Hand-over after the visit to the toy importer

They want a small flying toy drone in the shape of an astronaut, for gift shops and online sale to children from eight up. The child has no remote control. It is switched on and let go, then keeps itself 400 to 500 mm above the floor, or above a hand held under it.

The pack artwork already gives these ratings, and we are asked to hold them:
- 120 mm high
- 20.5 g
- 3.7 V, 4 W
- 8 minutes of flight

Other needs:
- The astronaut must be at least 65 mm tall from sole to crown and stand on its own feet on a shelf.
- Nothing may reach wider than 170 mm, the width of their tray.
- It charges from any 5 V, 500 mA USB port through a micro-USB B lead, in under an hour.
- It is used indoors, in dry winter air and in damp summer air.
- It will hit walls and drop from hovering height. Whatever comes off must go back on without tools, and a child must not be able to put it back wrongly.
- EN 71 and ASTM F963 apply. Fingers must not meet a bare blade tip, and a caught rotor must stop by itself.

Volume is 200,000 a year. The importer's price leaves us about 3 US dollars ex works, everything included, so each bought part has to earn its place.

We are a plastics toy moulder with hand assembly lines. Two limits matter here. The toolroom wants plain two-part moulds without slides, and our large thin shells don't fill reliably below a 0.8 mm wall.

**Design reasoning**

## What twenty grams has to do

The pack says 20.5 g. My tally is 23.4 g, about half of it in the shells and trim, so I size for that: 0.0234 × 9.81 = 0.23 N of lift. The toy must also stay upright without a pilot, at a price that leaves little for electronics.

| Layout | At the brief's limits | Result |
|---|---|---|
| Four small rotors | Four 1.7 g motors weigh nearly 7 g, a third of the rated mass, and a gyro must be bought | Loses on mass and cost |
| Two 90 mm rotors on one axis | Stands lower, but all lift passes one disc: ideal power 0.89 W; needs one shaft inside another | Loses on power and fit |
| Two 90 mm rotors on a V, turning opposite ways | Ideal power 0.73 W before overlap losses; plain shafts | Chosen |

Each mast leans 25°, so each rotor gives 0.23 / (2 × cos 25°) = 0.127 N. Opposite rotation cancels the turning torque.

## Rings that must not meet

Each rotor rocks freely by 15° each way on its shaft. Its outer ring acts as a stabiliser, so I leave out a gyro. The ring also runs round the blade tips.

With equal masts the rings would clear only beyond 45 / tan 25° = 97 mm, before any rocking. With rocking, that span passes 170 mm. The masts are therefore unequal: 59 mm on the left and 92 mm on the right, from the point where their axes cross, 27 mm above the soles.

A right mast of about 80 mm would meet the 120 mm height. With both rotors on their stops, the left ring's inner edge would then rise to 109 mm, where the right disc hangs at 104 mm. At 92 mm about 2.7 mm remains between ring and blade as drawn, less up to 0.8 mm of end play; the masts' bending must still be worked out. The extra height is a question for the importer.

## Why the V stands behind the seam

The torques of the leaning rotors don't cancel fully. They add to 2 × 1.9 × sin 25° = 1.6 mN m, which tips the figure backward. Its weight balances this if it hangs 1.6 / 0.23 = 7 mm ahead of the masts. With the masts 6.5 mm behind the seam, I estimate 6.9 mm. The V also stands 1 mm right of centre, because the long mast draws the centre of mass that way.

## Turning each rotor

Hovering takes an estimated 1.9 mN m at 5,200 rpm. The motor is a 6 × 15 mm coreless type, 60,000 rpm free at 3.7 V, which gives 0.59 mN m per amp. Direct drive would need 3.2 A, and the motor draws only 3.7 / 1.2 = 3.1 A when stalled. A 7:49 spur pair at module 0.3 brings the estimate to 0.62 A at 3.0 V, with 0.62² × 1.2 = 0.46 W of winding heat. The geared rating is 2.5 mN m, which full thrust passes at 1.4 × 1.9 = 2.7, so the firmware must limit its time.

One motor for both rotors would carry double the current of each and make four times its heat. Two stay, each 8.4 mm in front of its shaft. The back of the helmet limits the wheel, which is 15.1 mm across.

## Ladder masts

A bare 1.5 mm acetal shaft would stand 54.2 mm out of its upper bush on the long side. In hover, a rotor tilted 15° pulls sideways with 0.033 N and would bend it by FL³/3EI = 2.7 mm (E = 2,600 MPa), as much as the gap between the rotors. So a fixed strut runs 4.4 mm inboard of each shaft, and its rungs carry the shaft in open saddles. Both struts, the motor sleeves and the bush seats are one nylon frame, which keeps the gear centres in one moulding. The saddles open to front and back in turn, so the mould needs no slide.

Nylon grows in damp air. The short shaft has 0.6 mm of end play and the long one 0.85 mm.

Four plain nylon bushes carry the shafts; ball bearings would not fit the price.

## Pieces at 200,000 a year

This volume pays for a mould for every plastic piece.

| Piece | Material | Process | What it asks of the shape |
|---|---|---|---|
| Front and rear shell | ABS | injection moulded | seam at the widest section; 0.85 mm walls, 0.8 mm on the rear body; engraved lines leave 0.7 mm, below our 0.8 mm limit, and need more wall behind them |
| Visor | ABS, gloss black | injection moulded | edge hidden under the rim |
| Crest, chest panel | ABS | injection moulded, vacuum metallised | glued faces left bare |
| Mast frame | PA6 | injection moulded | bores open in alternate bands |
| Shafts | acetal | injection moulded | end staked under the wheel |
| Wheels | acetal | injection moulded | teeth and bore in one mould half |
| Pinions | PA6 | injection moulded | bore held to 0.72–0.78 mm |
| Rotors | PP | injection moulded | ring, blades and snap jaws in one shot |
| Boards | FR4 | etched, reflowed | the main board clamps on two posts |

Bought parts are motors, bushes, cell, switch, socket, lamps, sensors with their caps, tape, leads, the boards' small components and six 1.2 × 4 mm screws.

## Power, sensing and leads

A 75 mAh cell is taped in the belly. The main board stands behind it, with the switch and the micro-USB socket facing back through the backpack. An infrared emitter looks down from one sole and a receiver from the other, each in a black cap whose mouth faces down. Two lamps shine through the crown.

The controller stops the motors when they draw 2.2 A for 0.1 s, or 30% more than free rotors would. It also holds them off during charging.

Every lead stays with the front shell, so the rear shell lifts off freely. The lamp leads pass in front of the frame, away from the gears. No lead crosses a moving joint.

## Assembly, knocks and service

1. Glue the bushes into the frame. Lay each wheel under its lower bush, push the shaft down into it and stake the end. Press in the motors with their pinions.
2. Glue visor, crest and chest panel to the front shell.
3. Lay in cell, sensors, lamps and frame. Solder with the main board held 12 mm off its posts.
4. Fit the rear shell with six screws from behind.
5. Snap on the rotors.

Each rotor's jaws snap over two pegs. I estimate that they hold 1.2 N, against 0.18 N of lift at full thrust, so a hard pull along the shaft should free the rotor, but a sideways knock may not. Ribs in each rotor meet the other shaft's wings, so the two can't be swapped.

## Check against the brief

| Target | Verdict |
|---|---|
| 120 mm high | Missed: 131 mm with the rotors nearly square to their shafts, 140 mm with the right one tipped to its stop |
| 20.5 g | Missed: 23.4 g estimated; wall thickness is the main cause |
| 3.7 V, 4 W | 3.7 V met; about 4 W in hover (2 × 0.62 A × 3.0 V, plus 0.2 W for the electronics) but 6.3 W at full thrust (1.7 A), which misses the rating; both estimates to be tested |
| 8 minutes | Missed: 0.075 × 3.7 / 4 h = 4.2 min; a cell of twice the size adds about 2 g to a toy already overweight |
| Figure at least 65 mm | Met: 72 mm |
| Stands on its feet | Met by statics: the estimated centre of mass lies 0.4 mm ahead of the seam and 1 mm right, inside soles that reach 11 mm ahead, 7 mm behind and 18 mm to each side, though their draft lets the figure rock by 0.65° to front and back |
| Width up to 170 mm | Met: 152 mm with the rotors rocked to their widest |
| Micro-USB, 5 V, 500 mA | Met: the charger draws 0.14 A |
| Charge under an hour | 75 / 140 h = 32 min plus the taper; to be tested |
| Holds 400–500 mm | To be tested, with the firmware |
| Dry and damp air | Not shown: the long shaft's end play allows 0.85 / 59 = 1.4% of growth; the frame's growth and the gear mesh must be measured damp |
| Knocks, drops, refitting | No tools and no swapping: met; upside down, the 10 mm pegs can't enter the roof's 6.8 mm opening. Drops: a 0.5 m fall brings 0.115 J, which the long mast's 2 N would need 57 mm to absorb, so its strut must be strengthened before the drop test, without raising its resonance to the 5,200 rpm of hovering |
| EN 71, ASTM F963 | Tips ringed and current cut-off provided; to be tested |
| 3 dollars | Not costed: bought parts, mouldings and labour must be priced before release; served by passive rocking, plain bushes and moulds without slides |

Weak spots still open:
- The long mast resonates at an estimated 1,400 and 2,200 rpm, which its rotor passes on starting; the ramp must cross both quickly. It yields at about 2 N sideways at its tip.
- Full thrust is only about 1.2 times the weight on a low cell, and the motor's resistance is assumed; measure both on samples.
- The right wheel clears the helmet by about 1 mm, and play and moulding scatter can take most of it; the tolerances must be added up before tooling.
- Flight balance rests on moments alone, and has to be proved in free flight.

## For the importer

May the pack give 140 mm, 23.4 g, 4 minutes, and 4 W in hover with 6.3 W at full thrust? I see no cheap cure: a shorter right mast lets the rotors meet, our shells can't go below 0.8 mm, hovering alone takes the 4 W, and a larger cell adds mass.

The model that follows still misses your printed height, mass, power and flight time. All four hold up its release until you have agreed to new figures. Mass, power and flight time must first be measured on moulded samples, as the 4 minutes use up the cell's whole charge.

design.py (build123d, millimetres) builds the pieces and their assembly, and ends with product, the parts list, where each made piece names the folder of its shop programs. Its other words: bodies: what moves as one, the first standing still; joins: how the copies of a body hold; joints: a tree, each at 0 in the pose drawn; holds_by: the pair that keeps a setting, or hand, or load; stops: copies that meet at the end of a range; couples: gears, screws, belts and cables; cables: drawn only; order: each copy with the way it comes from, and how far; show: about six seconds of the product at work; set: formed after fitting; yearly: how many are made in a year; spec: the ratings, loads, sizes and flows of such a product; drives: what moves each axis; balances: it walks, flies, swims or balances; tolerances: datums, sizes and fits that matter, by piece. Part 1 of 2:

FILE: design.py
"""Flying astronaut: a hovering toy with two ringed rotors on a V of ladder masts."""

from functools import cache
from math import acos, asin, copysign, cos, pi, radians, sin, tan

from build123d import *


FRONT, BACK = -1, 1  # the shells part on y = 0
LEFT, RIGHT = -1, 1  # as seen facing the visor
SIDES = (LEFT, RIGHT)
ON_BASE = (Align.CENTER, Align.CENTER, Align.MIN)
WALL = 0.85
BODY_WALL = {FRONT: WALL, BACK: 0.8}  # below the helmet
VISOR_WALL, PANEL_WALL = 0.95, 0.9
RIB = 0.9  # at its tip
DRAFT = 0.65
SEAT_GAP = 0.03  # bond line under the visor and the trim
SLOT_PLAY = 0.2  # round what lies loose in a slot

# Helmet
HELMET_Z, HELMET_R, HELMET_HALF_W = 49, 23, 24
HELMET_DEPTH = {FRONT: HELMET_R, BACK: 20.5}
EAR_Z, EAR_X = 49.7, 26.6
EAR_BASE_R, EAR_FACE_R = 7.5, 5.3
VISOR_Z, VISOR_HALF_W, VISOR_HALF_H, VISOR_FULLNESS = 48.4, 19.4, 12.7, 2.2
VISOR_LAP = 0.8  # under the rim
RIM_W, RIM_H = 2.2, 1.1
DIMPLE_Z, DIMPLE_D = 62.2, 1.4
SEAM_X, GROOVE_W, GROOVE_DEPTH = 11.2, 0.5, 0.15

# Trunk: half widths and heights; its depth is a share of its width
TRUNK_DEPTH = {FRONT: 0.9, BACK: 0.72}
COLLAR_R, COLLAR_Z = 19.1, (27.5, 34)
CHEST_R, WAIST_R = 16.4, 18.1
BELT_R, BELT_Z = 19.3, (10.8, 14.7)
HIP_R, CROTCH_Z, HIP_DEPTH = 17.8, 7, 0.72
SUIT_LINES = [((15.4, 24), (13.6, 14)), ((4.6, 10.4), (7.9, 7.8))]  # engraved, mirrored

# Limbs
LEG_X, LEG_R = 9.4, (4.7, 5.9)
BOOT_X, BOOT_Z, BOOT_R = 11.6, 2.6, 7.3
BOOT_REACH = {FRONT: 4.5, BACK: 0.2}  # to the centre of toe and heel
SOLE_R, SOLE_H = 7.9, 3.4
HAND_R, WRIST_R = 5, 3.8
ARM_L, SHOULDER_R = {LEFT: 12.5, RIGHT: 15.5}, {LEFT: 4.7, RIGHT: 4.9}  # each arm ends inside the trunk
HAND_AT = {LEFT: (-22.2, 19.8), RIGHT: (24.3, 35.3)}
RAISED_SHOULDER, SHOULDER_RELIEF_R = (16.4, 0, 33.5), 2.2  # blunts the inner edge where arm and helmet meet
ARM_ANGLE = {LEFT: 52, RIGHT: 220}  # from the hand to the shoulder, against +x

# Lugs on the front shell that enter the rear one and keep the seam flush at hands and boots
LUG, LUG_H, LUG_PLAY = (2.2, RIB), 1.2, 0.1
LUGS = [(x + side * (HAND_R - 0.9), z) for side, (x, z) in HAND_AT.items()] + [(side * (BOOT_X + SOLE_R - 0.9), 2.2) for side in SIDES]

# Backpack
PACK_Z, PACK_W, PACK_H, PACK_Y, PACK_BEVEL = 23, 20, 20, 15.3, 1.6
POD_Z, POD_W, POD_H, POD_Y = 20.4, 26.5, 9.5, 12.6
STRAP_X, STRAP_Z, STRAP_W, STRAP_H = 6.5, (15.4, 28.6), 1.2, 0.4  # two raised ribs beside switch and socket

# Crest: half its outline, across and up the helmet from its middle
CREST_ELEVATION, CREST_T = 54, 0.9
CREST_CHIN, CREST_CHEEK, CREST_SIDE_TIP = (0, -4.9), (4.9, -2.6), (6.9, 2.2)
CREST_NOTCH, CREST_TOP_TIP, CREST_DIP = (4.9, 1.3), (3.7, 7), (0, 0.9)
CREST_PEG = (2.4, 1.2)

# Chest panel
PANEL_Z, PANEL_W, PANEL_H, PANEL_CORNER, PANEL_Y = 21, 18.2, 12, 3, -17.8
PANEL_BORDER = 0.8
DOME_AT, DOME_D, DOME_H = (-3.6, -0.3), 6.8, 1.9
STUD_AT, STUD_D = (0.5, 3.7), 2.2
BAR_X, BAR_Z, BAR_L, BAR_W = 4.2, (1.5, -2.2), 7.4, 1.7
HOSE_BEADS = [(9.5, -14, 20.4, 2.3), (11, -12.9, 22.2, 2.2), (12.1, -11.7, 24.2, 2), (12.7, -10.8, 26.1, 1.85), (12.9, -10.3, 27.6, 1.65)]  # x, y, z, radius
PANEL_PEG_X, PANEL_PEG_Z, PANEL_PEG_D, WINDOW_H = 6.6, 24.2, 1.5, 8.9

# Masts. Stations are measured along a shaft from the point where the two shafts' lines cross.
# The V stands where equal thrusts meet under the centre of mass, and behind the seam:
# the leaning rotors' torques tip the figure backward, and its weight, hanging ahead of the masts, balances them.
MAST_X, MAST_Y = 1, 6.5
APEX, LEAN = (MAST_X, MAST_Y, 27), 25
ROTOR_AT = {LEFT: 59, RIGHT: 92}
RUNGS_AT = {LEFT: (48,), RIGHT: (57, 70)}
STRUT_OFFSET, FRAME_T = 4.4, 1.6
# The short strut is stiff and the long one soft, so that neither whirls at flying speed
STRUT_W, STRUT_ROOT_T, STRUT_TOP_T, STRUT_ROOT_AT = {LEFT: 1.8, RIGHT: 1.5}, {LEFT: 3.6, RIGHT: 3}, {LEFT: 2.4, RIGHT: 1.6}, 43
SHAFT_D, SHAFT_FLAT = 1.5, 1.1
SADDLE_D, RUNG_T, RUNG_R, TOP_BEARING_L = 1.7, 0.9, 1.9, 2.6
LIFT_PLAY, DROP_PLAY = 0.15, {LEFT: 0.45, RIGHT: 0.7}  # of the shaft, up to the lower bush and down to the top bearing; the nylon struts grow in damp air
PRESS, MOTOR_PRESS, BOND_GAP, WHEEL_PLAY = 0.04, 0.07, 0.03, 0.04  # pinion and motor are pressed as the motor's sheet asks
PINION_BORE_BAND = (-0.04, 0.02)  # the widest bore still grips the motor's shaft

# Drive: coreless motor 6 x 15 in front of each shaft, and one spur stage
MOTOR_D, MOTOR_L, MOTOR_SHAFT_D, MOTOR_SHAFT_L, MOTOR_NOSE_D = 6, 15, 0.8, 4.5, 2.2
MOTOR_AT, SLEEVE_L, SLEEVE_WALL = 23.5, 7.2, 0.7
HOOK_T, HOOK_GAP, HOOK_BARB = 0.7, 0.3, 0.5  # the snap hook behind each motor
MODULE, PINION_TEETH, WHEEL_TEETH, PROFILE_SHIFT, BACKLASH = 0.3, 7, 49, 0.45, 0.08  # the right wheel runs clear of the back of the helmet
WHEEL_ADDENDUM = 1.15  # modules; long teeth keep the mesh as damp and the bushes' play open the centres
GEAR_CENTRES = MODULE * (PINION_TEETH + WHEEL_TEETH) / 2
MOTOR_Y = MAST_Y - GEAR_CENTRES
PINION_AT, PINION_L = 24.3, 3.5
WHEEL_AT, WHEEL_FACE, WHEEL_WEB, WHEEL_HUB_D, WHEEL_HUB_L = 25.1, 1.2, 0.8, 3.2, 3.5
WHEEL_HOLES, WHEEL_HOLES_R, WHEEL_HOLE_D = 6, 4.1, 3.2
STAKE_D, STAKE_H = 2.6, 0.7  # the shaft's end, heat staked under the wheel
BUSH_BORE, BUSH_D, BUSH_L, BUSH_FLANGE_D, BUSH_FLANGE_T = 1.6, 2.5, 2.2, 3.3, 0.4
LOWER_BUSH_AT = WHEEL_AT + WHEEL_HUB_L + LIFT_PLAY + BUSH_FLANGE_T
UPPER_BUSH_AT = 36.5
BAR_WIDTH = 1.2  # the frame's cross bars
DECK_T, DECK_TILT = 0.7, 3  # the plate over each wheel, from the shaft's bush to the motor; its tilt is its draft
DECK_AT = LOWER_BUSH_AT + DECK_T + 0.1
EAR_Y, CRANK = -3.1, (4, 7)  # the frame's ears lie ahead of the motors; deck and stay are cranked to them between these distances outboard

# Rotor; heights from the middle of the ring
HAND = {LEFT: 1, RIGHT: -1}  # 1: it turns clockwise from above
RING_D, RING_H, RING_T = 90, 2.2, 0.7
RING_PADS, RING_PAD_D = 12, 1
SPOKE_D, SPOKE_Z = 0.8, 0.4
BLADE_T, BLADE_CAMBER = 0.7, 0.06
BLADE = [(4.5, 8.2, 16), (12, 10, 22), (22, 12, 23), (33, 11.5, 21), (40, 9.6, 18), (45, 7.5, 12)]  # radius, chord, pitch
EYE_W, EYE_CORNER, EYE_H, EYE_WALL = 10, 2.5, 3.4, 0.75  # the rotor's square centre frame, hollow from below
EYE_OPENING, LOBE_AT, LOBE_D = (3.6, 4.4), (1.3, 2.2), 1.8
JAW_X, JAW_T, JAW_THROAT, JAW_DROP = (1.8, 3.3), 0.8, 0.7, 1.6  # two pairs of jaws snap over the pegs
KEY_X, KEY_Y = (0.4, 1.2), 3.2  # two ribs that meet the other shaft's wings, so that a rotor fits only its own

# The shaft's head; heights from its pegs
PEG_D, PEG_Z, PEG_PLAY = 1.3, -0.9, 0.2
PEG_SEAT_Z = PEG_Z + PEG_PLAY / 2  # lift draws the jaws' lips against the pegs, and the wings are set for that place
BARB_Z = PEG_SEAT_Z - ((PEG_D + PEG_PLAY) ** 2 - JAW_THROAT**2) ** 0.5 / 2  # the jaws' lips lie on the circle of the pegs' seat
HEAD_D, HEAD_DROP = 3.4, 2.6
ROCK = 15  # each way
WING_REACH, WING_W, WING_OFFSET = 3.9, 1.2, 0.7  # the rotor's stops, set off to the side that its keys leave free
WING_TOP = (EYE_H / 2 - EYE_WALL - PEG_Z - WING_REACH * sin(radians(ROCK))) / cos(radians(ROCK))
ROCK_AS_DRAWN = {LEFT: 9, RIGHT: 5}
SPIN_AS_DRAWN = -6.4
PINION_AS_DRAWN = {side: side * 90 + (180 - (SPIN_AS_DRAWN + 90) * WHEEL_TEETH) / PINION_TEETH for side in SIDES}  # in mesh with its wheel

# Screws 1.2 x 4, from the back
SCREW_D, SCREW_L, SCREW_HEAD_D, SCREW_HEAD_H = 1.2, 4, 2.3, 1
PILOT_D, POST_D, POST_PLAY, TIP_ROOM = 0.95, 2.6, 0.2, 0.55
FRAME_LEDGE, BOARD_LEDGE = (RIB, 3.8), (4.8, RIB)  # the shoulder on each post
WELL_D, WELL_WALL, WELL_FLOOR, WELL_RECESS = 2.9, 0.8, 0.9, 0.4
EAR_SCREW_X, CROWN_SCREW_X, CROWN_SCREW_Z = 22.4, 7.8, 65.6
EAR_SCREWS = [(side * EAR_SCREW_X, EAR_Z) for side in SIDES]
CROWN_SCREWS = [(side * CROWN_SCREW_X, CROWN_SCREW_Z) for side in SIDES]
PACK_SCREW = (-6.5, 27)
HIP_SCREW = (4, 10.2)  # closes the legs; the charging socket lies on the line between these two

# Electrics
BOARD_T, BOARD_W, BOARD_H, BOARD_CORNER, BOARD_Y, BOARD_Z = 0.8, 19, 22.5, 1.5, 7.2, 20.5
BOARD_STEP = (0.6, 2.8)  # the lower edge steps up beside the hip screw: where, and how far
SWITCH_AT, SWITCH_HOLE_D = (2.5, 23), 0.9
SOCKET_AT, SOCKET_SHELL, SOCKET_MOUTH = (0, 17), (7.5, 2.5, 6.4), (6.9, 1.85)  # micro-USB B
LAMP_X, LAMP_Y, LAMP = 4.8, -1.8, (3.5, 2.8, 0.8)  # LED 2835
LIGHT_BOARD_W, LIGHT_BOARD_Y, LIGHT_BOARD_Z, LIGHT_BOARD_NOTCH = 15, (-4, 2.6), 68.6, (1, 1.2)
SENSOR_D, SENSOR_L, SENSOR_FLANGE_D, SENSOR_FLANGE_T, SENSOR_TIP_Z = 3, 4.2, 3.8, 1, 0.7  # T-1 package
SENSOR_LEG, SENSOR_LEG_X, SENSOR_LEG_L = 0.5, 1.27, 2.5  # square legs in the plane of the seam, cut short
SENSOR_LEGS = {"emitter": {"black": -1, "red": 1}, "receiver": {"yellow": -1, "black": 0, "red": 1}}  # each lead's leg, counted outboard: cathode, anode; output, ground, supply
CAP_BORE, CAP_WALL, CAP_NOTCH_D, CAP_Z = 3.7, 0.5, 1.9, 0.5  # a black cap over each sensor leaves it open only downward; the ribs over it are notched for the legs
CAP_D, CAP_TOP = CAP_BORE + 2 * CAP_WALL, SENSOR_TIP_Z + SENSOR_L + SENSOR_FLANGE_T + CAP_WALL
CELL, CELL_X, CELL_Z, CELL_PLAY = (23.5, 5, 12.5), -1, 18.5, 0.5  # the cell with its protection board
TAPE, TAPE_Z, BED_Y = (16, 0.5, 5), 19.5, -7.6  # the cell is taped to a flat bed, over a shelf and between two stops
CELL_Y = BED_Y + TAPE[1] + CELL[1] / 2
WIRE_D, POWER_WIRE_D, WIRE_HOLE_D, WIRE_PITCH = 0.5, 0.8, 0.6, 1.6  # 32 and 28 AWG
WIRE_PADS = {  # the first hole of each row in the main board, which takes the plus lead; the way that the row runs; the colours of its leads
    "left motor": ((-0.8, 30.5), (-1, 0), ("white", "black")), "right motor": ((5.6, 30.5), (-1, 0), ("red", "blue")),
    "cell": ((8.3, 29.1), (0, -1), ("red", "black", "yellow")), "receiver": ((8.3, 12.7), (0, 1), ("red", "yellow", "black")),
    "lamps": ((-8.3, 17.1), (0, 1), ("red", "black")), "emitter": ((-8.3, 13.3), (0, 1), ("red", "black")),
}
LIGHT_PAD_X, LIGHT_PAD_Y = 2, 1.4

# Slide switch, as sold
SLIDE_SWITCH_L = 8.5  # body length along the travel
SLIDE_SWITCH_W = 3.7  # body width
SLIDE_SWITCH_H = 3.5  # body height, along the lever
SLIDE_SWITCH_TURN = 0  # 0: lever up from the board, 90: lever level with the board
SLIDE_SWITCH_MID = 1.75  # height of the body's middle above the board
SLIDE_SWITCH_LEVER = 5  # how far the lever stands out
SLIDE_SWITCH_LEVER_X = 2  # lever size along the travel
SLIDE_SWITCH_LEVER_Y = 1.5  # lever size across
SLIDE_SWITCH_TRAVEL = 2  # travel from one position to the next
SLIDE_SWITCH_WAYS = 2  # positions
SLIDE_SWITCH_PINS = [[-2.5, 0], [0, 0], [2.5, 0]]  # pins' places on the board, x and y
SLIDE_SWITCH_PEGS = []  # x of the frame's solder legs, if it has them
SLIDE_SWITCH_PIN = 0.6  # pin width


# ---------------------------------------------------------------- places

def mast(side):
    """z runs up the shaft, x points outboard."""
    return Pos(APEX) * Rot(0, side * LEAN, 0) * Rot(0, 0, 0 if side == RIGHT else 180)


def on_mast(side, out, up, across=0):
    return (mast(side) * Pos(out, side * across, up)).position


def along(side, length=1):
    """A step up the mast."""
    return list((on_mast(side, 0, length) - Vector(APEX)))


def head_place(side):
    return Pos(APEX) * Rot(0, side * LEAN, 0) * Pos(0, 0, ROTOR_AT[side] + PEG_Z) * Rot(0, 0, SPIN_AS_DRAWN)


def rotor_place(side):
    return head_place(side) * Rot(-ROCK_AS_DRAWN[side], 0, 0) * Pos(0, 0, -PEG_Z)


def facing(way, y, x=0, z=0):
    """A place at (x, y, z) whose own z points to the front or to the back."""
    return Location(Plane((x, y, z), x_dir=(-way, 0, 0), z_dir=(0, way, 0)))


def on_board(x, z):
    """A point of the figure in the main board's own x and y."""
    return (-x, z - BOARD_Z)


def wire_pads(name):
    (x, z), (across, up), colours = WIRE_PADS[name]
    return [(x + k * across * WIRE_PITCH, z + k * up * WIRE_PITCH) for k in range(len(colours))]


def flare(depth):
    return depth * tan(radians(DRAFT))


CREST_PLACE = Pos(0, 0, HELMET_Z) * Rot(90 - CREST_ELEVATION, 0, 0)
BOARD_BACK = BOARD_Y + BOARD_T
CLAMPS = [  # x and z of each screw, and y of the front and the back of what it clamps: mast frame or main board
    *[(x, z, y - FRAME_T / 2, y + FRAME_T / 2) for screws, y in ((EAR_SCREWS, EAR_Y), (CROWN_SCREWS, MAST_Y)) for x, z in screws],
    *[(x, z, BOARD_Y, BOARD_BACK) for x, z in (PACK_SCREW, HIP_SCREW)],
]
WELLS = [(x, z, back) for x, z, _, back in CLAMPS]
SCREW_SEAT = WELL_RECESS + WELL_FLOOR  # behind that face


# ---------------------------------------------------------------- the figure's outer forms, each also set in by "inset"

@cache
def helmet(inset=0, half=FRONT, z=HELMET_Z):
    """A ball, a little wider than high."""
    with BuildPart() as ball:
        with Locations(Plane((0, 0, z), x_dir=(0, -half, 0), z_dir=(1, 0, 0))):
            Sphere(HELMET_R - inset)
        scale(by=((HELMET_HALF_W - inset) / (HELMET_R - inset), (HELMET_DEPTH[half] - inset) / (HELMET_R - inset), 1), about=(0, 0, z))
    return ball.part


def oval_body(outline, radius, depth, inset, half):
    """Half an outline turned about z and flattened from front to back, with an even wall."""
    middle = (0, -half * 0.2, 0)  # just past the seam, which gives the flanks draft
    with BuildPart() as body:
        with BuildSketch(Plane(middle, x_dir=(0, -half, 0), z_dir=(-half, 0, 0))):
            add(outline)
        revolve(axis=Axis(middle, (0, 0, 1)))
        scale(by=(1, (depth * radius - inset) / (radius - inset), 1), about=middle)
    return body.part


@cache
def trunk(inset=0, half=FRONT):
    """Belt, chest and collar."""
    belt, belt_low, belt_high = BELT_R - inset, BELT_Z[0] + inset, BELT_Z[1] - 0.8 * inset
    waist, chest, collar_low, collar_high = WAIST_R - inset, CHEST_R - 1.2 * inset, COLLAR_Z[0] + inset, COLLAR_Z[1] - inset
    edge = 1.1 - 0.7 * inset
    with BuildSketch() as outline:
        with BuildLine():
            Polyline((chest, collar_high), (0, collar_high + 4), (0, belt_low - 2), (belt - edge, belt_low))
            SagittaArc((belt - edge, belt_low), (belt, belt_low + edge), -0.22 * edge)
            Line((belt, belt_low + edge), (belt, belt_high - edge))
            SagittaArc((belt, belt_high - edge), (waist, belt_high), -0.22 * edge)
            SagittaArc((waist, belt_high), (chest, collar_low), -0.3)
            ThreePointArc((chest, collar_low), (COLLAR_R - inset, (collar_low + collar_high) / 2), (chest, collar_high))
        make_face()
    return oval_body(outline.sketch, WAIST_R, TRUNK_DEPTH[half], inset, half)


@cache
def hips(inset=0, half=FRONT):
    radius, low, top = HIP_R - inset, CROTCH_Z + inset, BELT_Z[0] + 2
    corner = (HIP_R - 4, low + 0.3), (radius - 0.5, CROTCH_Z + 2.4 + 0.3 * inset)
    with BuildSketch() as outline:
        with BuildLine():
            Polyline(corner[1], (radius, top), (0, top + 1), (0, low), corner[0])
            SagittaArc(*corner, -0.6 + 0.2 * inset)
        make_face()
    return oval_body(outline.sketch, HIP_R, HIP_DEPTH, inset, half)


def footprint(radius, half):
    """Half the plan of a boot: a flank with draft and a round toe or heel."""
    reach = BOOT_REACH[half]
    toe = radius - reach * tan(radians(2))
    with BuildSketch() as plan:
        with BuildLine():
            Polyline((0, half * (reach + toe)), (0, -half), (radius + tan(radians(2)), -half), (toe, half * reach))
            RadiusArc((toe, half * reach), (0, half * (reach + toe)), -half * toe)
        make_face()
    return plan.sketch


@cache
def boot(inset, half):
    """Sole and upper, about the boot's own middle."""
    with BuildPart() as shoe:
        with BuildSketch(Plane.XY.offset(SOLE_H - inset)):
            add(footprint(SOLE_R - inset, half))
            mirror(about=Plane.YZ)
        extrude(amount=SOLE_H + 1, dir=(0, 0, -1))
        split(bisect_by=Plane(Pos(0, 0, inset) * Rot(half * DRAFT, 0, 0)))  # draft of the sole
        for level, radius in ((0, 1 - inset / 2),) if inset else ((0, 1), (-1, 0.45)):
            fillet([edge for edge in shoe.faces().sort_by(Axis.Z)[level].edges() if half * edge.center().Y > -0.9], radius)
        with BuildPart():
            with BuildSketch(Plane((0, 0, BOOT_Z), x_dir=(0, 0, -1), z_dir=(1, 0, 0))):
                add(footprint(BOOT_R - inset, half))
            revolve(axis=Axis((0, 0, BOOT_Z), (0, 1, 0)))
            split(bisect_by=Plane.XY.offset(SOLE_H / 2))
    return shoe.part


@cache
def ear_pod(inset, half):
    """About the x axis, on the right."""
    base, face, end = EAR_BASE_R - 1.2 * inset, EAR_FACE_R - 0.7 * inset, EAR_X - inset
    with BuildPart() as pod:
        with BuildSketch():
            with BuildLine():
                Polyline((EAR_X - 4, -half * base), (EAR_X - 8, -half * (base + 0.2)), (EAR_X - 8, 0), (end + 0.2, 0), (end + 0.2, -half * face))
                SagittaArc((end + 0.2, -half * face), (EAR_X - 4, -half * base), half * 0.4)
            make_face()
        revolve(axis=Axis.X)
        split(bisect_by=Plane((end, 0, 0), z_dir=(-1, -half * tan(radians(1)), 0)))  # draft of the face
        if not inset:
            fillet(pod.faces().filter_by(GeomType.PLANE).sort_by(Axis.X)[-1].edges(), 0.8)
    return pod.part


def bevelled_block(z, width, height, y, bevel, inset):
    """A block on the back with cut corners, draft, and a bevel round its face."""
    sections = ((-1, 0.5 - inset), (y - bevel - 0.4 * inset, -inset), (y - inset, -bevel - 0.4 * inset))
    with BuildPart() as block:
        for at, grow in sections:
            with BuildSketch(Plane(facing(BACK, at, 0, z))) as section:
                Rectangle(width + 2 * grow, height + 2 * grow)
                chamfer(section.vertices(), 2.4 + 0.6 * grow)
        loft(ruled=True)
    return block.part


@cache
def figure(inset, half, helmet_inset=None):
    """The front or back half of the whole figure as one solid."""
    hidden = (0, -half, 0)
    with BuildPart() as body:
        add(helmet(helmet_inset or inset, half))
        add(trunk(inset, half))
        add(hips(inset, half))
        for side in SIDES:
            with Locations(Pos(0, 0, EAR_Z) * Rot(0, 90 - side * 90, 0)):
                add(ear_pod(inset, half))
            with Locations(Plane((side * LEG_X, 0, SOLE_H - 0.4), x_dir=hidden, z_dir=(0, 0, 1))):
                Cone(LEG_R[0] - inset, LEG_R[1] - inset, 6, align=ON_BASE)
            with Locations((side * BOOT_X, 0, 0)):
                add(boot(inset, half))
            (x, z), angle = HAND_AT[side], radians(ARM_ANGLE[side])
            with Locations(Plane((x, 0, z), x_dir=hidden, z_dir=(cos(angle), 0, sin(angle)))):
                Sphere(HAND_R - inset)
                Cone(WRIST_R - inset, SHOULDER_R[side] - inset, ARM_L[side], align=ON_BASE)
        if half == BACK:
            add(bevelled_block(PACK_Z, PACK_W, PACK_H, PACK_Y, PACK_BEVEL, inset))
            add(bevelled_block(POD_Z, POD_W, POD_H, POD_Y, PACK_BEVEL, inset))
        split(bisect_by=Plane.XZ, keep=Keep.TOP if half == FRONT else Keep.BOTTOM)
    return body.part


def visor_oval(half_w, half_h):
    def full(value):
        return copysign(abs(value) ** (2 / VISOR_FULLNESS), value)

    turns = [(k + 0.5) * pi / 8 - pi / 2 for k in range(16)]
    with BuildSketch() as oval:
        with BuildLine():
            Spline([(half_w * full(cos(t)), half_h * full(sin(t))) for t in turns], periodic=True)
        make_face()
    return oval.sketch


@cache
def visor_prism(grow):
    """The visor's oval, grown all round and drawn through the front of the helmet."""
    with BuildPart() as prism:
        with BuildSketch(Plane(facing(FRONT, -4, 0, VISOR_Z))):
            add(visor_oval(VISOR_HALF_W + grow, VISOR_HALF_H + grow))
        extrude(amount=HELMET_R)
    return prism.part


@cache
def visor_rim():
    with BuildPart() as rim:
        add(helmet(-RIM_H))
        add(visor_prism(RIM_W), mode=Mode.INTERSECT)
        crown = rim.faces().sort_by(Axis.Y)[0]
        fillet(crown.edges(), 1.8)
        add(visor_prism(0), mode=Mode.SUBTRACT)
        crown = rim.faces().filter_by(lambda face: face.inner_wires()).sort_by(Axis.Y)[0]
        fillet(crown.inner_wires()[0].edges(), 0.4)
        add(helmet(WALL / 3), mode=Mode.SUBTRACT)
    return rim.part


# ---------------------------------------------------------------- features of the shells

def visor_rebate(extra=0):
    with BuildPart() as rebate:
        add(visor_prism(VISOR_LAP + 0.1 + extra))
        add(helmet(-extra - 0.05), mode=Mode.INTERSECT)
    return rebate.part


def grooves(half):
    """The two lines over the helmet, and the suit's lines on the front."""
    tools = []
    with BuildPart() as lines:
        low = VISOR_Z if half == FRONT else COLLAR_Z[1] + 0.8
        with Locations(*[(side * SEAM_X, 0, low) for side in SIDES]):
            Box(GROOVE_W, 3 * HELMET_R, 2 * HELMET_R, align=ON_BASE)
        add(helmet(GROOVE_DEPTH, half), mode=Mode.SUBTRACT)
    tools.append(lines.part)
    if half == FRONT:
        for (start, end), under in zip(SUIT_LINES, (trunk(GROOVE_DEPTH), hips(GROOVE_DEPTH))):
            with BuildPart() as lines:
                with BuildSketch(Plane(facing(FRONT, 4.6))):
                    with BuildLine():
                        Line(start, end)
                    trace(line_width=GROOVE_W)
                    mirror(about=Plane.YZ)
                extrude(amount=HELMET_R)
                add(under, mode=Mode.SUBTRACT)
            tools.append(lines.part)
    return tools


def seam_openings(half, extra=0):
    """Notches in the rim for the sensors and the lamps, and slots for the masts."""
    with BuildPart() as notches:
        for side in SIDES:
            with Locations((side * BOOT_X, 0, -1)):
                Cylinder(CAP_BORE / 2 + extra, 3, align=ON_BASE)
            if half == FRONT:
                with Locations((side * LAMP_X, 0, LIGHT_BOARD_Z + BOARD_T)):
                    Box(LAMP[0] + 0.5 + 2 * extra, LAMP[1] + 0.5 - 2 * LAMP_Y + 2 * extra, 4, align=ON_BASE)
            else:
                inner, outer, end = -STRUT_OFFSET - STRUT_W[side] / 2 - SLOT_PLAY, SHAFT_D / 2 + 0.5, STRUT_ROOT_T[side] / 2 + 0.1 + extra
                with BuildSketch(Plane(mast(side) * Pos((inner + outer) / 2, side * end, UPPER_BUSH_AT + 5) * Rot(side * 90, 0, 0))):
                    Rectangle(outer - inner + 2 * extra, 10)
                extrude(amount=MAST_Y + end + 1, taper=-1)
    return notches.part


def wells(extra=0):
    """The holes down which the screws go."""
    with BuildPart() as holes:
        with Locations(*[facing(BACK, y + SCREW_SEAT - extra, x, z) for x, z, y in WELLS]):
            Cone(WELL_D / 2 + extra, WELL_D / 2 + extra + flare(HELMET_R), HELMET_R, align=ON_BASE)
    return holes.part


def rib(half, at, size, tip=0):
    """A rib that runs out to the wall from its tip, which lies at y = tip."""
    with BuildPart() as blade:
        with BuildSketch(Plane(facing(half, tip, *at))):
            Rectangle(*size)
        extrude(amount=HELMET_R - 5 - half * tip, taper=-DRAFT)
    return blade.part


def cell_pocket():
    """The bed, a shelf and two end stops; the two posts of the board stop the cell above and below."""
    ribs = [rib(FRONT, (0, TAPE_Z), (TAPE[0] + 0.4, TAPE[2]), BED_Y)]
    ribs.append(rib(FRONT, (CELL_X - CELL[0] / 4, CELL_Z - (CELL[2] + RIB) / 2 - 0.3), (4, RIB), CELL_Y + 1))
    ribs += [rib(FRONT, (CELL_X + side * ((CELL[0] + RIB) / 2 + CELL_PLAY), CELL_Z - 1), (RIB, 3), CELL_Y) for side in SIDES]
    return ribs


@cache
def fittings(half):
    """Posts, wells and ribs, trimmed in the middle of the wall. Each post passes through mast frame or board, which lies between its shoulder and the well."""
    with BuildPart() as inside:
        radius = POST_D / 2 if half == FRONT else WELL_D / 2 + WELL_WALL
        with Locations(*[facing(half, y if half == BACK else y + WELL_RECESS, x, z) for x, z, y in WELLS]):
            Cone(radius, radius + flare(26), 26, align=ON_BASE)
        for side in SIDES:
            add(rib(half, (side * BOOT_X, CAP_TOP), (RIB, 2)))
        add(rib(half, (0, LIGHT_BOARD_Z + 1.5), (RIB, 5)))
        if half == FRONT:
            for x, z, shoulder, _ in CLAMPS:
                add(rib(half, (x, z), BOARD_LEDGE if shoulder == BOARD_Y else FRAME_LEDGE, shoulder))
            for part in cell_pocket():
                add(part)
    with BuildPart() as room:
        add(figure(WALL / 2, half))
        with Locations(facing(-half, 0, 0, HELMET_Z)):
            Box(3 * HELMET_R, 2 * HELMET_Z, HELMET_R, align=ON_BASE)
    with BuildPart() as trimmed:
        add(inside.part)
        add(room.part, mode=Mode.INTERSECT)
    return trimmed.part


def lugs():
    """Short ribs at the seam, trimmed to the inside of the rear shell where they stand out."""
    ribs = [rib(FRONT, at, LUG, LUG_H) for at in LUGS]
    with BuildPart() as trimmed:
        for room in (figure(WALL / 2, FRONT), figure(BODY_WALL[BACK] + LUG_PLAY, BACK)):
            with BuildPart():
                add(ribs)
                add(room, mode=Mode.INTERSECT)
    return trimmed.part


def seats():
    """Room in the soles and ribs for the sensors' caps and their leads, and for the light board."""
    with BuildPart() as rooms:
        with Locations(*[(side * BOOT_X, 0, CAP_Z) for side in SIDES]):
            Cylinder(CAP_D / 2 + 0.02, CAP_TOP - CAP_Z, align=ON_BASE)
            Cylinder(CAP_NOTCH_D / 2, CAP_TOP + 1.2, align=ON_BASE)
        front, back = LIGHT_BOARD_Y[0] + LIGHT_BOARD_NOTCH[1], LIGHT_BOARD_Y[1]
        with Locations((0, (front + back) / 2, LIGHT_BOARD_Z + BOARD_T / 2)):
            Box(2, back - front + SLOT_PLAY, BOARD_T + SLOT_PLAY)
    return rooms.part


def chest_window(extra=0):
    """A window behind the chest panel, whose pegs sit in its upper corners; the mould forms the cell's bed through it"""
    corner, grow = PANEL_PEG_D / 2 - 0.1, extra - 0.15
    with BuildPart() as window:
        with BuildSketch(Plane(facing(FRONT, BED_Y - RIB + extra, 0, PANEL_PEG_Z + (PANEL_PEG_D + 0.1 - WINDOW_H) / 2))):
            RectangleRounded(2 * PANEL_PEG_X + PANEL_PEG_D + 0.1 + 2 * grow, WINDOW_H + 2 * grow, corner + extra)
        extrude(amount=9, taper=-1.5)
    return window.part


def shell(half):
    """What the two halves have in common."""
    with BuildPart() as skin:
        add(figure(0, half))
        for tool in grooves(half):
            add(tool, mode=Mode.SUBTRACT)
        add(figure(BODY_WALL[half], half, WALL), mode=Mode.SUBTRACT)
        with Locations(Plane(RAISED_SHOULDER, x_dir=(0, -half, 0))):
            Sphere(SHOULDER_RELIEF_R, mode=Mode.SUBTRACT)
        add(fittings(half))
        add(seam_openings(half), mode=Mode.SUBTRACT)
        add(seats(), mode=Mode.SUBTRACT)
    return skin.part


# ---------------------------------------------------------------- shells and trim

def make_front_shell():
    with BuildPart() as front:
        add(shell(FRONT))
        add(lugs())
        add(visor_rim())
        add(visor_rebate(), mode=Mode.SUBTRACT)
        rim_y = -((HELMET_R + RIM_H) ** 2 - (DIMPLE_Z - HELMET_Z) ** 2) ** 0.5
        with Locations(facing(FRONT, rim_y + 0.3, 0, DIMPLE_Z) * Rot(-25, 0, 0)):
            Cone(DIMPLE_D / 2 - 0.3, DIMPLE_D / 2 + 0.4, 0.8, align=ON_BASE, mode=Mode.SUBTRACT)
        with BuildPart(mode=Mode.SUBTRACT):  # the line up the middle of the brow
            with Locations((0, -HELMET_R, DIMPLE_Z)):
                Box(GROOVE_W, 14, RIM_W + 1)
            add(helmet(GROOVE_DEPTH - RIM_H), mode=Mode.SUBTRACT)
        with Locations(*[facing(BACK, y + WELL_RECESS, x, z) for x, z, y in WELLS]):
            CounterSinkHole(PILOT_D / 2, SCREW_D / 2 + 0.1, SCREW_L - WELL_FLOOR + TIP_ROOM, 60)
        add(chest_window(), mode=Mode.SUBTRACT)
        # the hole for the crest's peg
        with Locations((CREST_PLACE * Pos(0, 0, HELMET_R - WALL / 2)).position):
            up = radians(CREST_ELEVATION)
            Box(CREST_PEG[0] + 0.1, 4, CREST_PEG[1] * cos(up) + WALL * sin(up) + 0.1, mode=Mode.SUBTRACT)
    return front.part


def make_rear_shell():
    with BuildPart() as rear:
        add(shell(BACK))
        with BuildSketch(Plane(facing(BACK, PACK_Y - 0.1, 0, sum(STRAP_Z) / 2))):
            with GridLocations(2 * STRAP_X, 0, 2, 1):
                SlotOverall(STRAP_Z[1] - STRAP_Z[0], STRAP_W, rotation=90)
        extrude(amount=STRAP_H + 0.1, taper=15)
        add(wells(), mode=Mode.SUBTRACT)
        with Locations(*[facing(FRONT, y, x, z) for x, z, y in WELLS]):
            CounterBoreHole(SCREW_D / 2 + 0.1, (POST_D + POST_PLAY) / 2, WELL_RECESS, 2)
        # openings for the switch's lever and the micro-USB plug
        with BuildSketch(Plane(facing(BACK, PACK_Y, 0, BOARD_Z))):
            with Locations(on_board(*SWITCH_AT)):
                Rectangle(SLIDE_SWITCH_LEVER_X + SLIDE_SWITCH_TRAVEL + 2, SLIDE_SWITCH_LEVER_Y + 1)
            with Locations(on_board(*SOCKET_AT)):
                RectangleRounded(SOCKET_SHELL[0] + 0.7, SOCKET_SHELL[1] + 0.7, 0.6)
        extrude(amount=-2, mode=Mode.SUBTRACT)
    return rear.part


def make_visor():
    """Its edge stands square to the dome."""
    half_w, half_h = VISOR_HALF_W + VISOR_LAP, VISOR_HALF_H + VISOR_LAP
    edge_y = HELMET_R * cos(asin(half_w / HELMET_HALF_W)), HELMET_R * cos(asin(half_h / HELMET_R))  # at the sides; at brow and chin
    with BuildPart() as visor:
        for y in (8, HELMET_R + 1):
            with BuildSketch(Plane(facing(FRONT, -y, 0, HELMET_Z + (VISOR_Z - HELMET_Z) * y / edge_y[1]))):
                add(visor_oval(half_w * y / edge_y[0], half_h * y / edge_y[1]))
        loft()
        add(visor_prism(VISOR_LAP), mode=Mode.INTERSECT)
        add(helmet(SEAT_GAP - 0.05), mode=Mode.INTERSECT)
        add(helmet(VISOR_WALL + SEAT_GAP - 0.05), mode=Mode.SUBTRACT)
    return visor.part


def make_crest():
    """About the helmet's centre, with z through the crest's middle."""
    with BuildPart() as crest:
        with BuildSketch(Plane.XY.offset(HELMET_R - 4)):
            with BuildLine():
                ThreePointArc(CREST_CHIN, CREST_CHEEK, CREST_SIDE_TIP)
                Line(CREST_SIDE_TIP, CREST_NOTCH)
                SagittaArc(CREST_NOTCH, CREST_TOP_TIP, -0.4)
                SagittaArc(CREST_TOP_TIP, CREST_DIP, -0.4)
                mirror(about=Plane.YZ)
            make_face()
        extrude(amount=8)
        # each wing is a facet that rises to the ridge in the middle
        for side in SIDES:
            with Locations((-side * 0.7, 0, 0)):
                add(helmet(-CREST_T - 0.25, FRONT, 0), mode=Mode.INTERSECT)
        # the diamond at its foot
        with BuildSketch(Plane(Rot(8, 0, 0) * Pos(0, 0, HELMET_R + CREST_T - 0.2))):
            Polygon((0, -1.7), (1.5, -0.3), (0, 2), (-1.5, -0.3), align=None)
        with BuildSketch(Plane(Rot(8, 0, 0) * Pos(0, 0, HELMET_R + CREST_T + 0.8))):
            Polygon((0, -0.4), (0.25, -0.2), (0, 0.2), (-0.25, -0.2), align=None)
        loft()
        add(helmet(-SEAT_GAP, FRONT, 0), mode=Mode.SUBTRACT)
        with Locations((0, 0, HELMET_R - WALL - 0.3)):
            Box(*CREST_PEG, WALL + 0.7, align=ON_BASE)
    return crest.part


def panel_hollow(extra=0):
    """The room behind the chest panel's face and dome."""
    with BuildPart() as room:
        with BuildSketch(Plane(facing(FRONT, PANEL_Y + PANEL_WALL - extra, 0, PANEL_Z))):
            RectangleRounded(PANEL_W - 2 * (PANEL_WALL - extra), PANEL_H - 2 * (PANEL_WALL - extra), PANEL_CORNER - PANEL_WALL + extra)
        extrude(amount=-8, taper=-1)
        add(dome(PANEL_WALL - extra))
    return room.part


def dome(inset=0):
    radius = (DOME_D**2 / 4 + DOME_H**2) / (2 * DOME_H)
    with BuildPart() as cap:
        with Locations(facing(FRONT, PANEL_Y - DOME_H + radius, DOME_AT[0], PANEL_Z + DOME_AT[1])):
            Sphere(radius - inset)
        split(bisect_by=Plane(facing(FRONT, PANEL_Y + inset + 0.1)))
    return cap.part


def make_chest_panel():
    face = Plane(facing(FRONT, PANEL_Y, 0, PANEL_Z))
    with BuildPart() as panel:
        with BuildSketch(face.offset(0.3)):
            RectangleRounded(PANEL_W, PANEL_H, PANEL_CORNER)
        extrude(amount=-8, taper=-1)
        fillet(panel.faces().sort_by(Axis.Y)[0].edges(), 0.4)
        with BuildSketch(face):
            RectangleRounded(PANEL_W - 2 * PANEL_BORDER - 0.4, PANEL_H - 2 * PANEL_BORDER - 0.4, PANEL_CORNER - PANEL_BORDER - 0.2)
        extrude(amount=0.4, taper=-35, mode=Mode.SUBTRACT)
        add(dome())
        with BuildPart() as buttons:
            with BuildSketch(face):
                with Locations(*[(BAR_X, z) for z in BAR_Z]):
                    SlotOverall(BAR_L, BAR_W)
                with Locations(STUD_AT):
                    Circle(STUD_D / 2)
            extrude(amount=0.7)
            fillet(buttons.edges().group_by(Axis.Y)[0], 0.6)
        # the two ribbed hoses
        with BuildPart():
            for x, y, z, radius in HOSE_BEADS:
                with BuildPart() as bead:
                    with Locations(facing(FRONT, y + 2, x, z)):
                        Cylinder(radius, 2 * radius + 4)
                    fillet(bead.edges().group_by(Axis.Y)[0], radius - 0.02)
            mirror(about=Plane.YZ)
        add(panel_hollow(), mode=Mode.SUBTRACT)
        add(trunk(-SEAT_GAP), mode=Mode.SUBTRACT)
        with Locations(*[facing(BACK, PANEL_Y + 0.2, side * PANEL_PEG_X, PANEL_PEG_Z) for side in SIDES]):
            Cone(PANEL_PEG_D / 2 + 0.03, PANEL_PEG_D / 2 - 0.03, 4.6, align=ON_BASE)
    return panel.part


# ---------------------------------------------------------------- masts and drive

def top_bearing_at(side):
    return ROTOR_AT[side] + PEG_Z - HEAD_DROP - DROP_PLAY[side] - TOP_BEARING_L


def frame_bores():
    """side, offset to the back, diameter, from, to, and the way that each band of the bore opens. Bands open to front and back in turn, so the mould needs no slide."""
    bores = []
    for side in SIDES:
        bores += [
            (side, -GEAR_CENTRES, MOTOR_D - MOTOR_PRESS, MOTOR_AT - SLEEVE_L, MOTOR_AT, (BACK, FRONT, BACK)),
            (side, 0, BUSH_D + BOND_GAP, LOWER_BUSH_AT, LOWER_BUSH_AT + BUSH_L, (BACK, FRONT)),
            (side, 0, BUSH_D + BOND_GAP, UPPER_BUSH_AT - BUSH_L, UPPER_BUSH_AT, (BACK, FRONT)),
            (side, 0, SADDLE_D, top_bearing_at(side), top_bearing_at(side) + TOP_BEARING_L, (BACK, FRONT)),
        ]
        bores += [(side, 0, SADDLE_D + 0.1, at - RUNG_T / 2, at + RUNG_T / 2, (way,)) for at, way in zip(RUNGS_AT[side], (BACK, FRONT))]
    return bores


def frame_windows():
    """The opening of each band, as a box from the bore's axis outward."""
    with BuildPart() as windows:
        for side, across, diameter, low, high, ways in frame_bores():
            band = (high - low) / len(ways)
            for k, way in enumerate(ways):
                start, end = low + k * band - 0.05 * (k > 0), low + (k + 1) * band + 0.05 * (k < len(ways) - 1)
                with BuildSketch(Plane(mast(side) * Pos(0, side * across, (start + end) / 2) * Rot(-90 * side * way, 0, 0))):
                    Rectangle(diameter, end - start)
                extrude(amount=diameter / 2 + SLEEVE_WALL + 0.5, taper=-2)
    return windows.part


def flat(side, out, up):
    """A point of a mast, seen from the front."""
    point = on_mast(side, out, up)
    return (point.X, point.Z)


def deck_place(side):
    """On the deck's upper face, at the shaft."""
    return mast(side) * Pos(0, 0, DECK_AT) * Rot(side * DECK_TILT, 0, 0)


def bars(*runs):
    """Flat bars with round ends, each from a point to a point with its width."""
    with BuildSketch() as plan:
        for start, end, width in runs:
            a, b = Vector(start), Vector(end)
            with Locations(Location((a + b) / 2, (b - a).get_signed_angle(Vector(1, 0)))):
                SlotCenterToCenter((b - a).length, width)
    return plan.sketch


def crank(back=0):
    """The line from a motor out past its ear, as (outboard, behind the shaft)."""
    motor, ear = back - GEAR_CENTRES, back + EAR_Y - MAST_Y
    return [(0, motor), (CRANK[0], motor), (CRANK[1], ear), (2 * HELMET_R, ear)]

def make_mast_frame():
    """Two flat lattices, one with the motors and one with the shafts, joined by a deck over each wheel."""
    can, tie, rear = MOTOR_D / 2, MOTOR_AT - SLEEVE_L + 1, MOTOR_AT - MOTOR_L - 0.15
    deck = DECK_AT - GEAR_CENTRES * tan(radians(DECK_TILT)) - DECK_T / 2
    upper_bridge, ring = UPPER_BUSH_AT - BUSH_L / 2, (POST_D + POST_PLAY) / 2 + SLEEVE_WALL
    arm, barb = can + HOOK_GAP, can - HOOK_BARB
    hook = [(arm, tie), (arm, rear), (barb, rear), (barb, rear - 0.3), (arm, rear - 1.7), (arm + HOOK_T, rear - 1.7), (arm + HOOK_T, tie - 1.5), (can + SLEEVE_WALL, tie)]
    with BuildPart() as frame:
        with BuildSketch(Plane.XZ.offset(-MOTOR_Y)):
            add(bars((flat(LEFT, -can - SLEEVE_WALL, tie), flat(RIGHT, -can - SLEEVE_WALL, tie), 1)))
            for side in SIDES:
                for way in (-1, 1):  # two posts carry the sleeve, and stop the motor
                    Polygon(*[flat(side, way * out, up) for out, up in ((can + SLEEVE_WALL, MOTOR_AT - 1), (can + SLEEVE_WALL, deck), (barb - 0.1, deck), (barb - 0.1, MOTOR_AT - 1))[::side * way]], align=None)
                Polygon(*[flat(side, *corner) for corner in hook[::side]], align=None)
        extrude(amount=FRAME_T / 2, both=True)
        for side, screw in zip(SIDES, EAR_SCREWS):
            with BuildPart():  # the ear and its stay
                with BuildSketch(Plane.XZ.offset(-MOTOR_Y)):
                    add(bars((flat(side, can + SLEEVE_WALL, MOTOR_AT - 2), screw, 0.9)))
                    with Locations(screw):
                        Circle(ring)
                extrude(amount=2 * FRAME_T, both=True)
                with BuildSketch(Plane(mast(side))):
                    band = crank(-FRAME_T / 2) + crank(FRAME_T / 2)[::-1]
                    Polygon(*[(out, side * across) for out, across in band[::side]], align=None)
                extrude(amount=UPPER_BUSH_AT, mode=Mode.INTERSECT)
        with BuildSketch(Plane.XZ.offset(-MAST_Y)):
            add(bars((*CROWN_SCREWS, BAR_WIDTH)))
            for side, screw in zip(SIDES, CROWN_SCREWS):
                add(bars((flat(side, -STRUT_OFFSET, upper_bridge), flat(side, -BUSH_D / 2, upper_bridge), BAR_WIDTH),
                         (flat(side, -STRUT_OFFSET - 0.6, UPPER_BUSH_AT + 1.7), screw, 2 * BAR_WIDTH)))
            with Locations(*CROWN_SCREWS):
                Circle(ring)
        extrude(amount=FRAME_T / 2, both=True)
        for side in SIDES:
            # the deck; its front edge runs from the ear to the middle, and keeps the pinion in mesh and the lamps' leads off the wheels
            ridge, ear = -deck * tan(radians(LEAN)) - 1, (mast(side).inverse() * Pos(side * EAR_SCREW_X, 0, EAR_Z)).position.X - ring + 0.4
            front, back, strut = -GEAR_CENTRES - FRAME_T / 2, -GEAR_CENTRES + FRAME_T / 2, -STRUT_OFFSET - STRUT_W[side] / 2 + 0.1
            ear_front, ear_back = EAR_Y - MAST_Y - FRAME_T / 2, EAR_Y - MAST_Y + FRAME_T / 2
            edge = [(ridge, front), (CRANK[0], front), (CRANK[1], ear_front), (ear, ear_front), (ear, ear_back), (CRANK[1], ear_back),
                    (can + 1, back + 1), (BUSH_D / 2 + 0.5, 0), (strut, 0), (strut - 0.5, back + 1.5), (ridge, back + 0.5)]
            with BuildPart():
                with BuildSketch(Plane(deck_place(side))):
                    Polygon(*[(out, side * across) for out, across in edge[::side]], align=None)
                extrude(amount=-DECK_T)
                split(bisect_by=Plane.YZ.offset(MAST_X), keep=Keep.TOP if side == RIGHT else Keep.BOTTOM)
            # a web from the deck up to the strut steadies the motor
            for across, width, height in ((0, 0.9, UPPER_BUSH_AT - LOWER_BUSH_AT - 2), (front + 0.3, 0.7, 1)):
                with BuildSketch(Plane(deck_place(side) * Pos(-STRUT_OFFSET + 0.2, side * across, -0.2) * Rot(90, 0, 0))):
                    Rectangle(width, height, align=(Align.CENTER, Align.MIN))
            loft()
            # the strut
            top = top_bearing_at(side) + TOP_BEARING_L - 0.1
            edge = [(FRAME_T / 2, LOWER_BUSH_AT + 0.2), (STRUT_ROOT_T[side] / 2, upper_bridge), (STRUT_ROOT_T[side] / 2, STRUT_ROOT_AT), (STRUT_TOP_T[side] / 2, top)]
            with BuildSketch(Plane(mast(side) * Plane.YZ.offset(-STRUT_OFFSET).location)):
                Polygon(*edge, *[(-across, up) for across, up in edge[::-1]], align=None)
            extrude(amount=STRUT_W[side] / 2, both=True)
        for side, across, diameter, low, high, ways in frame_bores():
            outer, length, slope = diameter / 2 + SLEEVE_WALL, high - low, 0.2 * bool(across)  # the motor sleeves' ends need draft
            if low > UPPER_BUSH_AT:  # rungs
                outer = RUNG_R
                with Locations(mast(side) * Pos(-STRUT_OFFSET / 2, 0, (low + high) / 2)):
                    Box(STRUT_OFFSET, FRAME_T - 0.2, RUNG_T - 0.1 + 0.9 * (len(ways) - 1))
            with BuildSketch(Plane(mast(side) * Pos(0, side * across, low) * Rot(90, 0, 0))):
                Polygon((diameter / 2 - 0.2, 0), (outer, slope), (outer, length - slope), (diameter / 2 - 0.2, length - slope / 4), align=None)
            revolve(axis=Axis(on_mast(side, 0, low, across), along(side)))
        for side, across, diameter, low, high, ways in frame_bores():
            with Locations(mast(side) * Pos(0, side * across, low - 0.5)):
                Cylinder(diameter / 2, high - low + 0.5, align=ON_BASE, mode=Mode.SUBTRACT)
        add(frame_windows(), mode=Mode.SUBTRACT)
        for side in SIDES:
            with Locations(mast(side) * Pos(0, -side * GEAR_CENTRES, MOTOR_AT - SLEEVE_L)):
                Cone(can + 0.3, can - 0.1, 0.5, align=ON_BASE, mode=Mode.SUBTRACT)  # lead-in
        with Locations(*[facing(BACK, 0, *screw) for screw in EAR_SCREWS + CROWN_SCREWS]):
            Hole((POST_D + POST_PLAY) / 2)
    return frame.part


def flatted(diameter, across):
    """A round section with one flat toward +y."""
    with BuildSketch() as section:
        Circle(diameter / 2)
        with Locations((0, across)):
            Rectangle(diameter, diameter, mode=Mode.SUBTRACT)
    return section.sketch


def shaft_length(side):
    """From the wheel's underside to the pegs."""
    return ROTOR_AT[side] + PEG_Z - WHEEL_AT


def rotor_shaft(side, staked=True):
    """Its head carries the rotor on two pegs; two wings stop the rocking. As moulded, a pointed tail stands in place of the staked end."""
    length, section = shaft_length(side), flatted(SHAFT_D, SHAFT_FLAT)
    with BuildPart() as shaft:
        with BuildSketch(Plane.YZ):
            with BuildLine():
                neck = length - HEAD_DROP
                Polyline((0, length + HEAD_D / 2), (0, WHEEL_HUB_L), (SHAFT_D / 2, WHEEL_HUB_L), (SHAFT_D / 2, neck), (HEAD_D / 2, neck), (HEAD_D / 2, length))
                RadiusArc((HEAD_D / 2, length), (0, length + HEAD_D / 2), -HEAD_D / 2)
            make_face()
        revolve(axis=Axis.Z)
        fillet([edge for edge in shaft.edges().filter_by_position(Axis.Z, neck - 0.01, neck + 0.01).filter_by(GeomType.CIRCLE) if edge.radius < SHAFT_D], 0.2)
        with Locations((0, 0, length)):
            Cylinder(PEG_D / 2, EYE_W, rotation=(0, 90, 0))
        with PolarLocations(0, 2), Locations((HAND[side] * WING_OFFSET, 0, length + WING_TOP)):
            Box(WING_W, WING_REACH, WING_W, align=(Align.CENTER, Align.MIN, Align.MAX))
        extrude(section, amount=WHEEL_HUB_L)
        if staked:
            Cylinder(STAKE_D / 2, STAKE_H, align=(Align.CENTER, Align.CENTER, Align.MAX))
        else:
            extrude(section, amount=-pi * STAKE_D**2 / 4 * STAKE_H / section.area - 0.1)
            chamfer(shaft.edges().group_by(Axis.Z)[0], 0.3)
    return shaft.part


def make_short_shaft():
    return rotor_shaft(LEFT)


def make_long_shaft():
    return rotor_shaft(RIGHT)


def gear_outline(teeth, shift, addendum):
    """Involute teeth of 20 degrees, the first on +x."""
    pressure = radians(20)
    pitch = MODULE * teeth / 2
    base, root, tip = pitch * cos(pressure), pitch + MODULE * (shift - 1.3), pitch + MODULE * (shift + addendum)
    thick = MODULE * (pi / 2 + 2 * shift * tan(pressure)) - BACKLASH / 2

    def flank(radius, way, k):
        roll = acos(min(base / radius, 1))
        angle = 2 * pi * k / teeth + way * (thick / (2 * pitch) + tan(pressure) - pressure - tan(roll) + roll)
        return (radius * cos(angle), radius * sin(angle))

    foot = base if base - root > 0.15 else root
    with BuildSketch() as outline:
        with BuildLine():
            for k in range(teeth):
                for way in (-1, 1):
                    ThreePointArc(*[flank(radius, way, k) for radius in (foot, (foot + tip) / 2, tip)])
                    if foot > root:
                        Line(flank(root, way, k), flank(foot, way, k))
                Line(flank(tip, -1, k), flank(tip, 1, k))
                Line(flank(root, 1, k), flank(root, -1, k + 1))
        make_face()
    return outline.sketch


def make_wheel():
    with BuildPart() as wheel:
        with BuildSketch():
            add(gear_outline(WHEEL_TEETH, -PROFILE_SHIFT, WHEEL_ADDENDUM))
        extrude(amount=WHEEL_FACE)
        with Locations((0, 0, WHEEL_WEB)):
            Cylinder(MODULE * WHEEL_TEETH / 2 - 1.3, WHEEL_FACE, align=ON_BASE, mode=Mode.SUBTRACT)
        Cylinder(WHEEL_HUB_D / 2, WHEEL_HUB_L, align=ON_BASE)
        fillet(wheel.edges().filter_by_position(Axis.Z, WHEEL_WEB - 0.01, WHEEL_WEB + 0.01).filter_by(GeomType.CIRCLE), 0.25)
        with PolarLocations(WHEEL_HOLES_R, WHEEL_HOLES, 180 / WHEEL_HOLES):
            Hole(WHEEL_HOLE_D / 2)
        with BuildSketch():
            add(flatted(SHAFT_D + WHEEL_PLAY, SHAFT_FLAT + WHEEL_PLAY))
        extrude(amount=WHEEL_HUB_L, mode=Mode.SUBTRACT)
        chamfer(wheel.faces().sort_by(Axis.Z)[-1].inner_wires()[0].edges(), 0.15)
    return wheel.part


def make_pinion():
    with BuildPart() as pinion:
        with BuildSketch():
            add(gear_outline(PINION_TEETH, PROFILE_SHIFT, 0.8))  # topped, to leave a land
            Circle((MOTOR_SHAFT_D - PRESS) / 2, mode=Mode.SUBTRACT)
        extrude(amount=PINION_L)
        chamfer(pinion.faces().sort_by(Axis.Z)[0].inner_wires()[0].edges(), 0.15)
    return pinion.part


def blade_line(station, hand, lift=0):
    """Trailing edge, middle and leading edge of the blade on +y, as (x, z). hand is 1 where the rotor turns clockwise from above."""
    _, chord, pitch = station
    rise = chord / 2 * tan(radians(pitch))
    camber = BLADE_CAMBER * chord
    return [(-hand * chord / 2, lift - rise), (0, lift + camber), (hand * chord / 2, lift + rise)]


def eye_outline(hand, inset=0):
    with BuildSketch() as eye:
        Rectangle(EYE_W - 2 * inset, EYE_W - 2 * inset)
        fillet([corner for corner in eye.vertices() if corner.X * corner.Y * hand < 0], EYE_CORNER - inset)
    return eye.sketch


def rotor(hand):
    roof, seat = EYE_H / 2 - EYE_WALL, (PEG_D + PEG_PLAY) / 2
    with BuildPart() as blade:
        for station in BLADE:
            top, under = blade_line(station, hand, BLADE_T / 2), blade_line(station, hand, -BLADE_T / 2)
            with BuildSketch(Plane.XZ.offset(-station[0])):
                with BuildLine():
                    ThreePointArc(*top)
                    ThreePointArc(*under)
                    Line(top[0], under[0])
                    Line(top[2], under[2])
                make_face()
        loft()
        Cylinder((RING_D - RING_T) / 2, 20, mode=Mode.INTERSECT)
    with BuildPart() as disc:
        with BuildSketch():
            Circle(RING_D / 2)
            Circle(RING_D / 2 - RING_T, mode=Mode.SUBTRACT)
            with PolarLocations(RING_D / 2 - RING_T + 0.1, RING_PADS, 180 / RING_PADS):
                Circle(RING_PAD_D / 2)
        extrude(amount=RING_H / 2, both=True)
        with Locations((0, 0, SPOKE_Z)):
            Cylinder(SPOKE_D / 2, RING_D - RING_T, rotation=(0, 90, 0))
        for face_z in (-EYE_H / 2, EYE_H / 2):
            with BuildSketch(Plane.XY.offset(SPOKE_Z)):
                add(eye_outline(hand))
            extrude(amount=face_z - SPOKE_Z, taper=DRAFT)
        with PolarLocations(0, 2):
            add(blade.part)
        with BuildSketch(Plane.XY.offset(roof)):
            add(eye_outline(hand, EYE_WALL))
        extrude(amount=-EYE_H, mode=Mode.SUBTRACT)
        with PolarLocations(0, 2), Locations((-hand * sum(KEY_X) / 2, KEY_Y, roof)):
            Box(KEY_X[1] - KEY_X[0], EYE_W / 2 - EYE_WALL / 2 - KEY_Y, EYE_H - EYE_WALL, align=(Align.CENTER, Align.MIN, Align.MAX))
        # the jaws hang from the roof, under windows through which the mould forms their barbs
        with BuildSketch(Plane.YZ) as jaws:
            barb, ledge, foot = JAW_THROAT / 2, BARB_Z, PEG_SEAT_Z - JAW_DROP
            Polygon((barb, ledge), (barb, ledge - 0.2), (seat, foot), (seat + JAW_T, foot), (seat + JAW_T, roof), (seat, roof), (seat, ledge), align=None)
            mirror(about=Plane.YZ)
        for side in SIDES:
            extrude(Pos(side * sum(JAW_X) / 2, 0, 0) * jaws.sketch, amount=(JAW_X[1] - JAW_X[0]) / 2, both=True)
        with BuildSketch(Plane.XY.offset(roof)):
            Rectangle(*EYE_OPENING)
            Rectangle(2 * JAW_X[1] + 0.2, 2 * seat)
            with GridLocations(2 * LOBE_AT[0], 2 * LOBE_AT[1], 2, 2):
                Circle(LOBE_D / 2)
        extrude(amount=EYE_WALL, mode=Mode.SUBTRACT)
        # the pegs' seats, open downward in the eye's wall, carry the torque
        with Locations((0, 0, PEG_SEAT_Z)):
            Cylinder(seat, EYE_W + 0.2, rotation=(0, 90, 0), mode=Mode.SUBTRACT)
        with Locations(*[(side * (EYE_W - EYE_WALL) / 2, 0, PEG_SEAT_Z - 1) for side in SIDES]):
            Box(EYE_WALL + 0.2, 2 * seat, 2, mode=Mode.SUBTRACT)
    return disc.part


def make_left_rotor():
    return rotor(HAND[LEFT])


def make_right_rotor():
    return rotor(HAND[RIGHT])


# ---------------------------------------------------------------- boards

def make_main_board():
    with BuildPart() as board:
        with BuildSketch() as outline:
            Rectangle(BOARD_W, BOARD_H)
            chamfer(outline.vertices(), BOARD_CORNER)
            x, rise, low = -BOARD_STEP[0], BOARD_STEP[1], -BOARD_H / 2
            Polygon((x, low), (BOARD_W, low), (BOARD_W, low + rise), (x + rise, low + rise), align=None, mode=Mode.SUBTRACT)
            with Locations(on_board(*PACK_SCREW)):
                Circle((POST_D + POST_PLAY) / 2, mode=Mode.SUBTRACT)
            with Locations(on_board(HIP_SCREW[0], HIP_SCREW[1] - 1)):
                SlotCenterToCenter(2, POST_D + POST_PLAY, rotation=90, mode=Mode.SUBTRACT)
            with Locations(on_board(*SWITCH_AT)), Locations(*map(tuple, SLIDE_SWITCH_PINS)):
                Circle(SWITCH_HOLE_D / 2, mode=Mode.SUBTRACT)
            with Locations(*[on_board(*pad) for name in WIRE_PADS for pad in wire_pads(name)]):
                Circle(WIRE_HOLE_D / 2, mode=Mode.SUBTRACT)
        extrude(amount=BOARD_T)
    return board.part


def make_light_board():
    front, back = LIGHT_BOARD_Y
    with BuildPart() as board:
        with BuildSketch():
            with Locations((0, (front + back) / 2)):
                RectangleRounded(LIGHT_BOARD_W, back - front, 0.8)
            with Locations((0, front)):
                RectangleRounded(LIGHT_BOARD_NOTCH[0], 2 * LIGHT_BOARD_NOTCH[1], 0.45, mode=Mode.SUBTRACT)
            with Locations(*[(side * LIGHT_PAD_X, LIGHT_PAD_Y) for side in SIDES]):
                Circle(WIRE_HOLE_D / 2, mode=Mode.SUBTRACT)
        extrude(amount=BOARD_T)
    return board.part
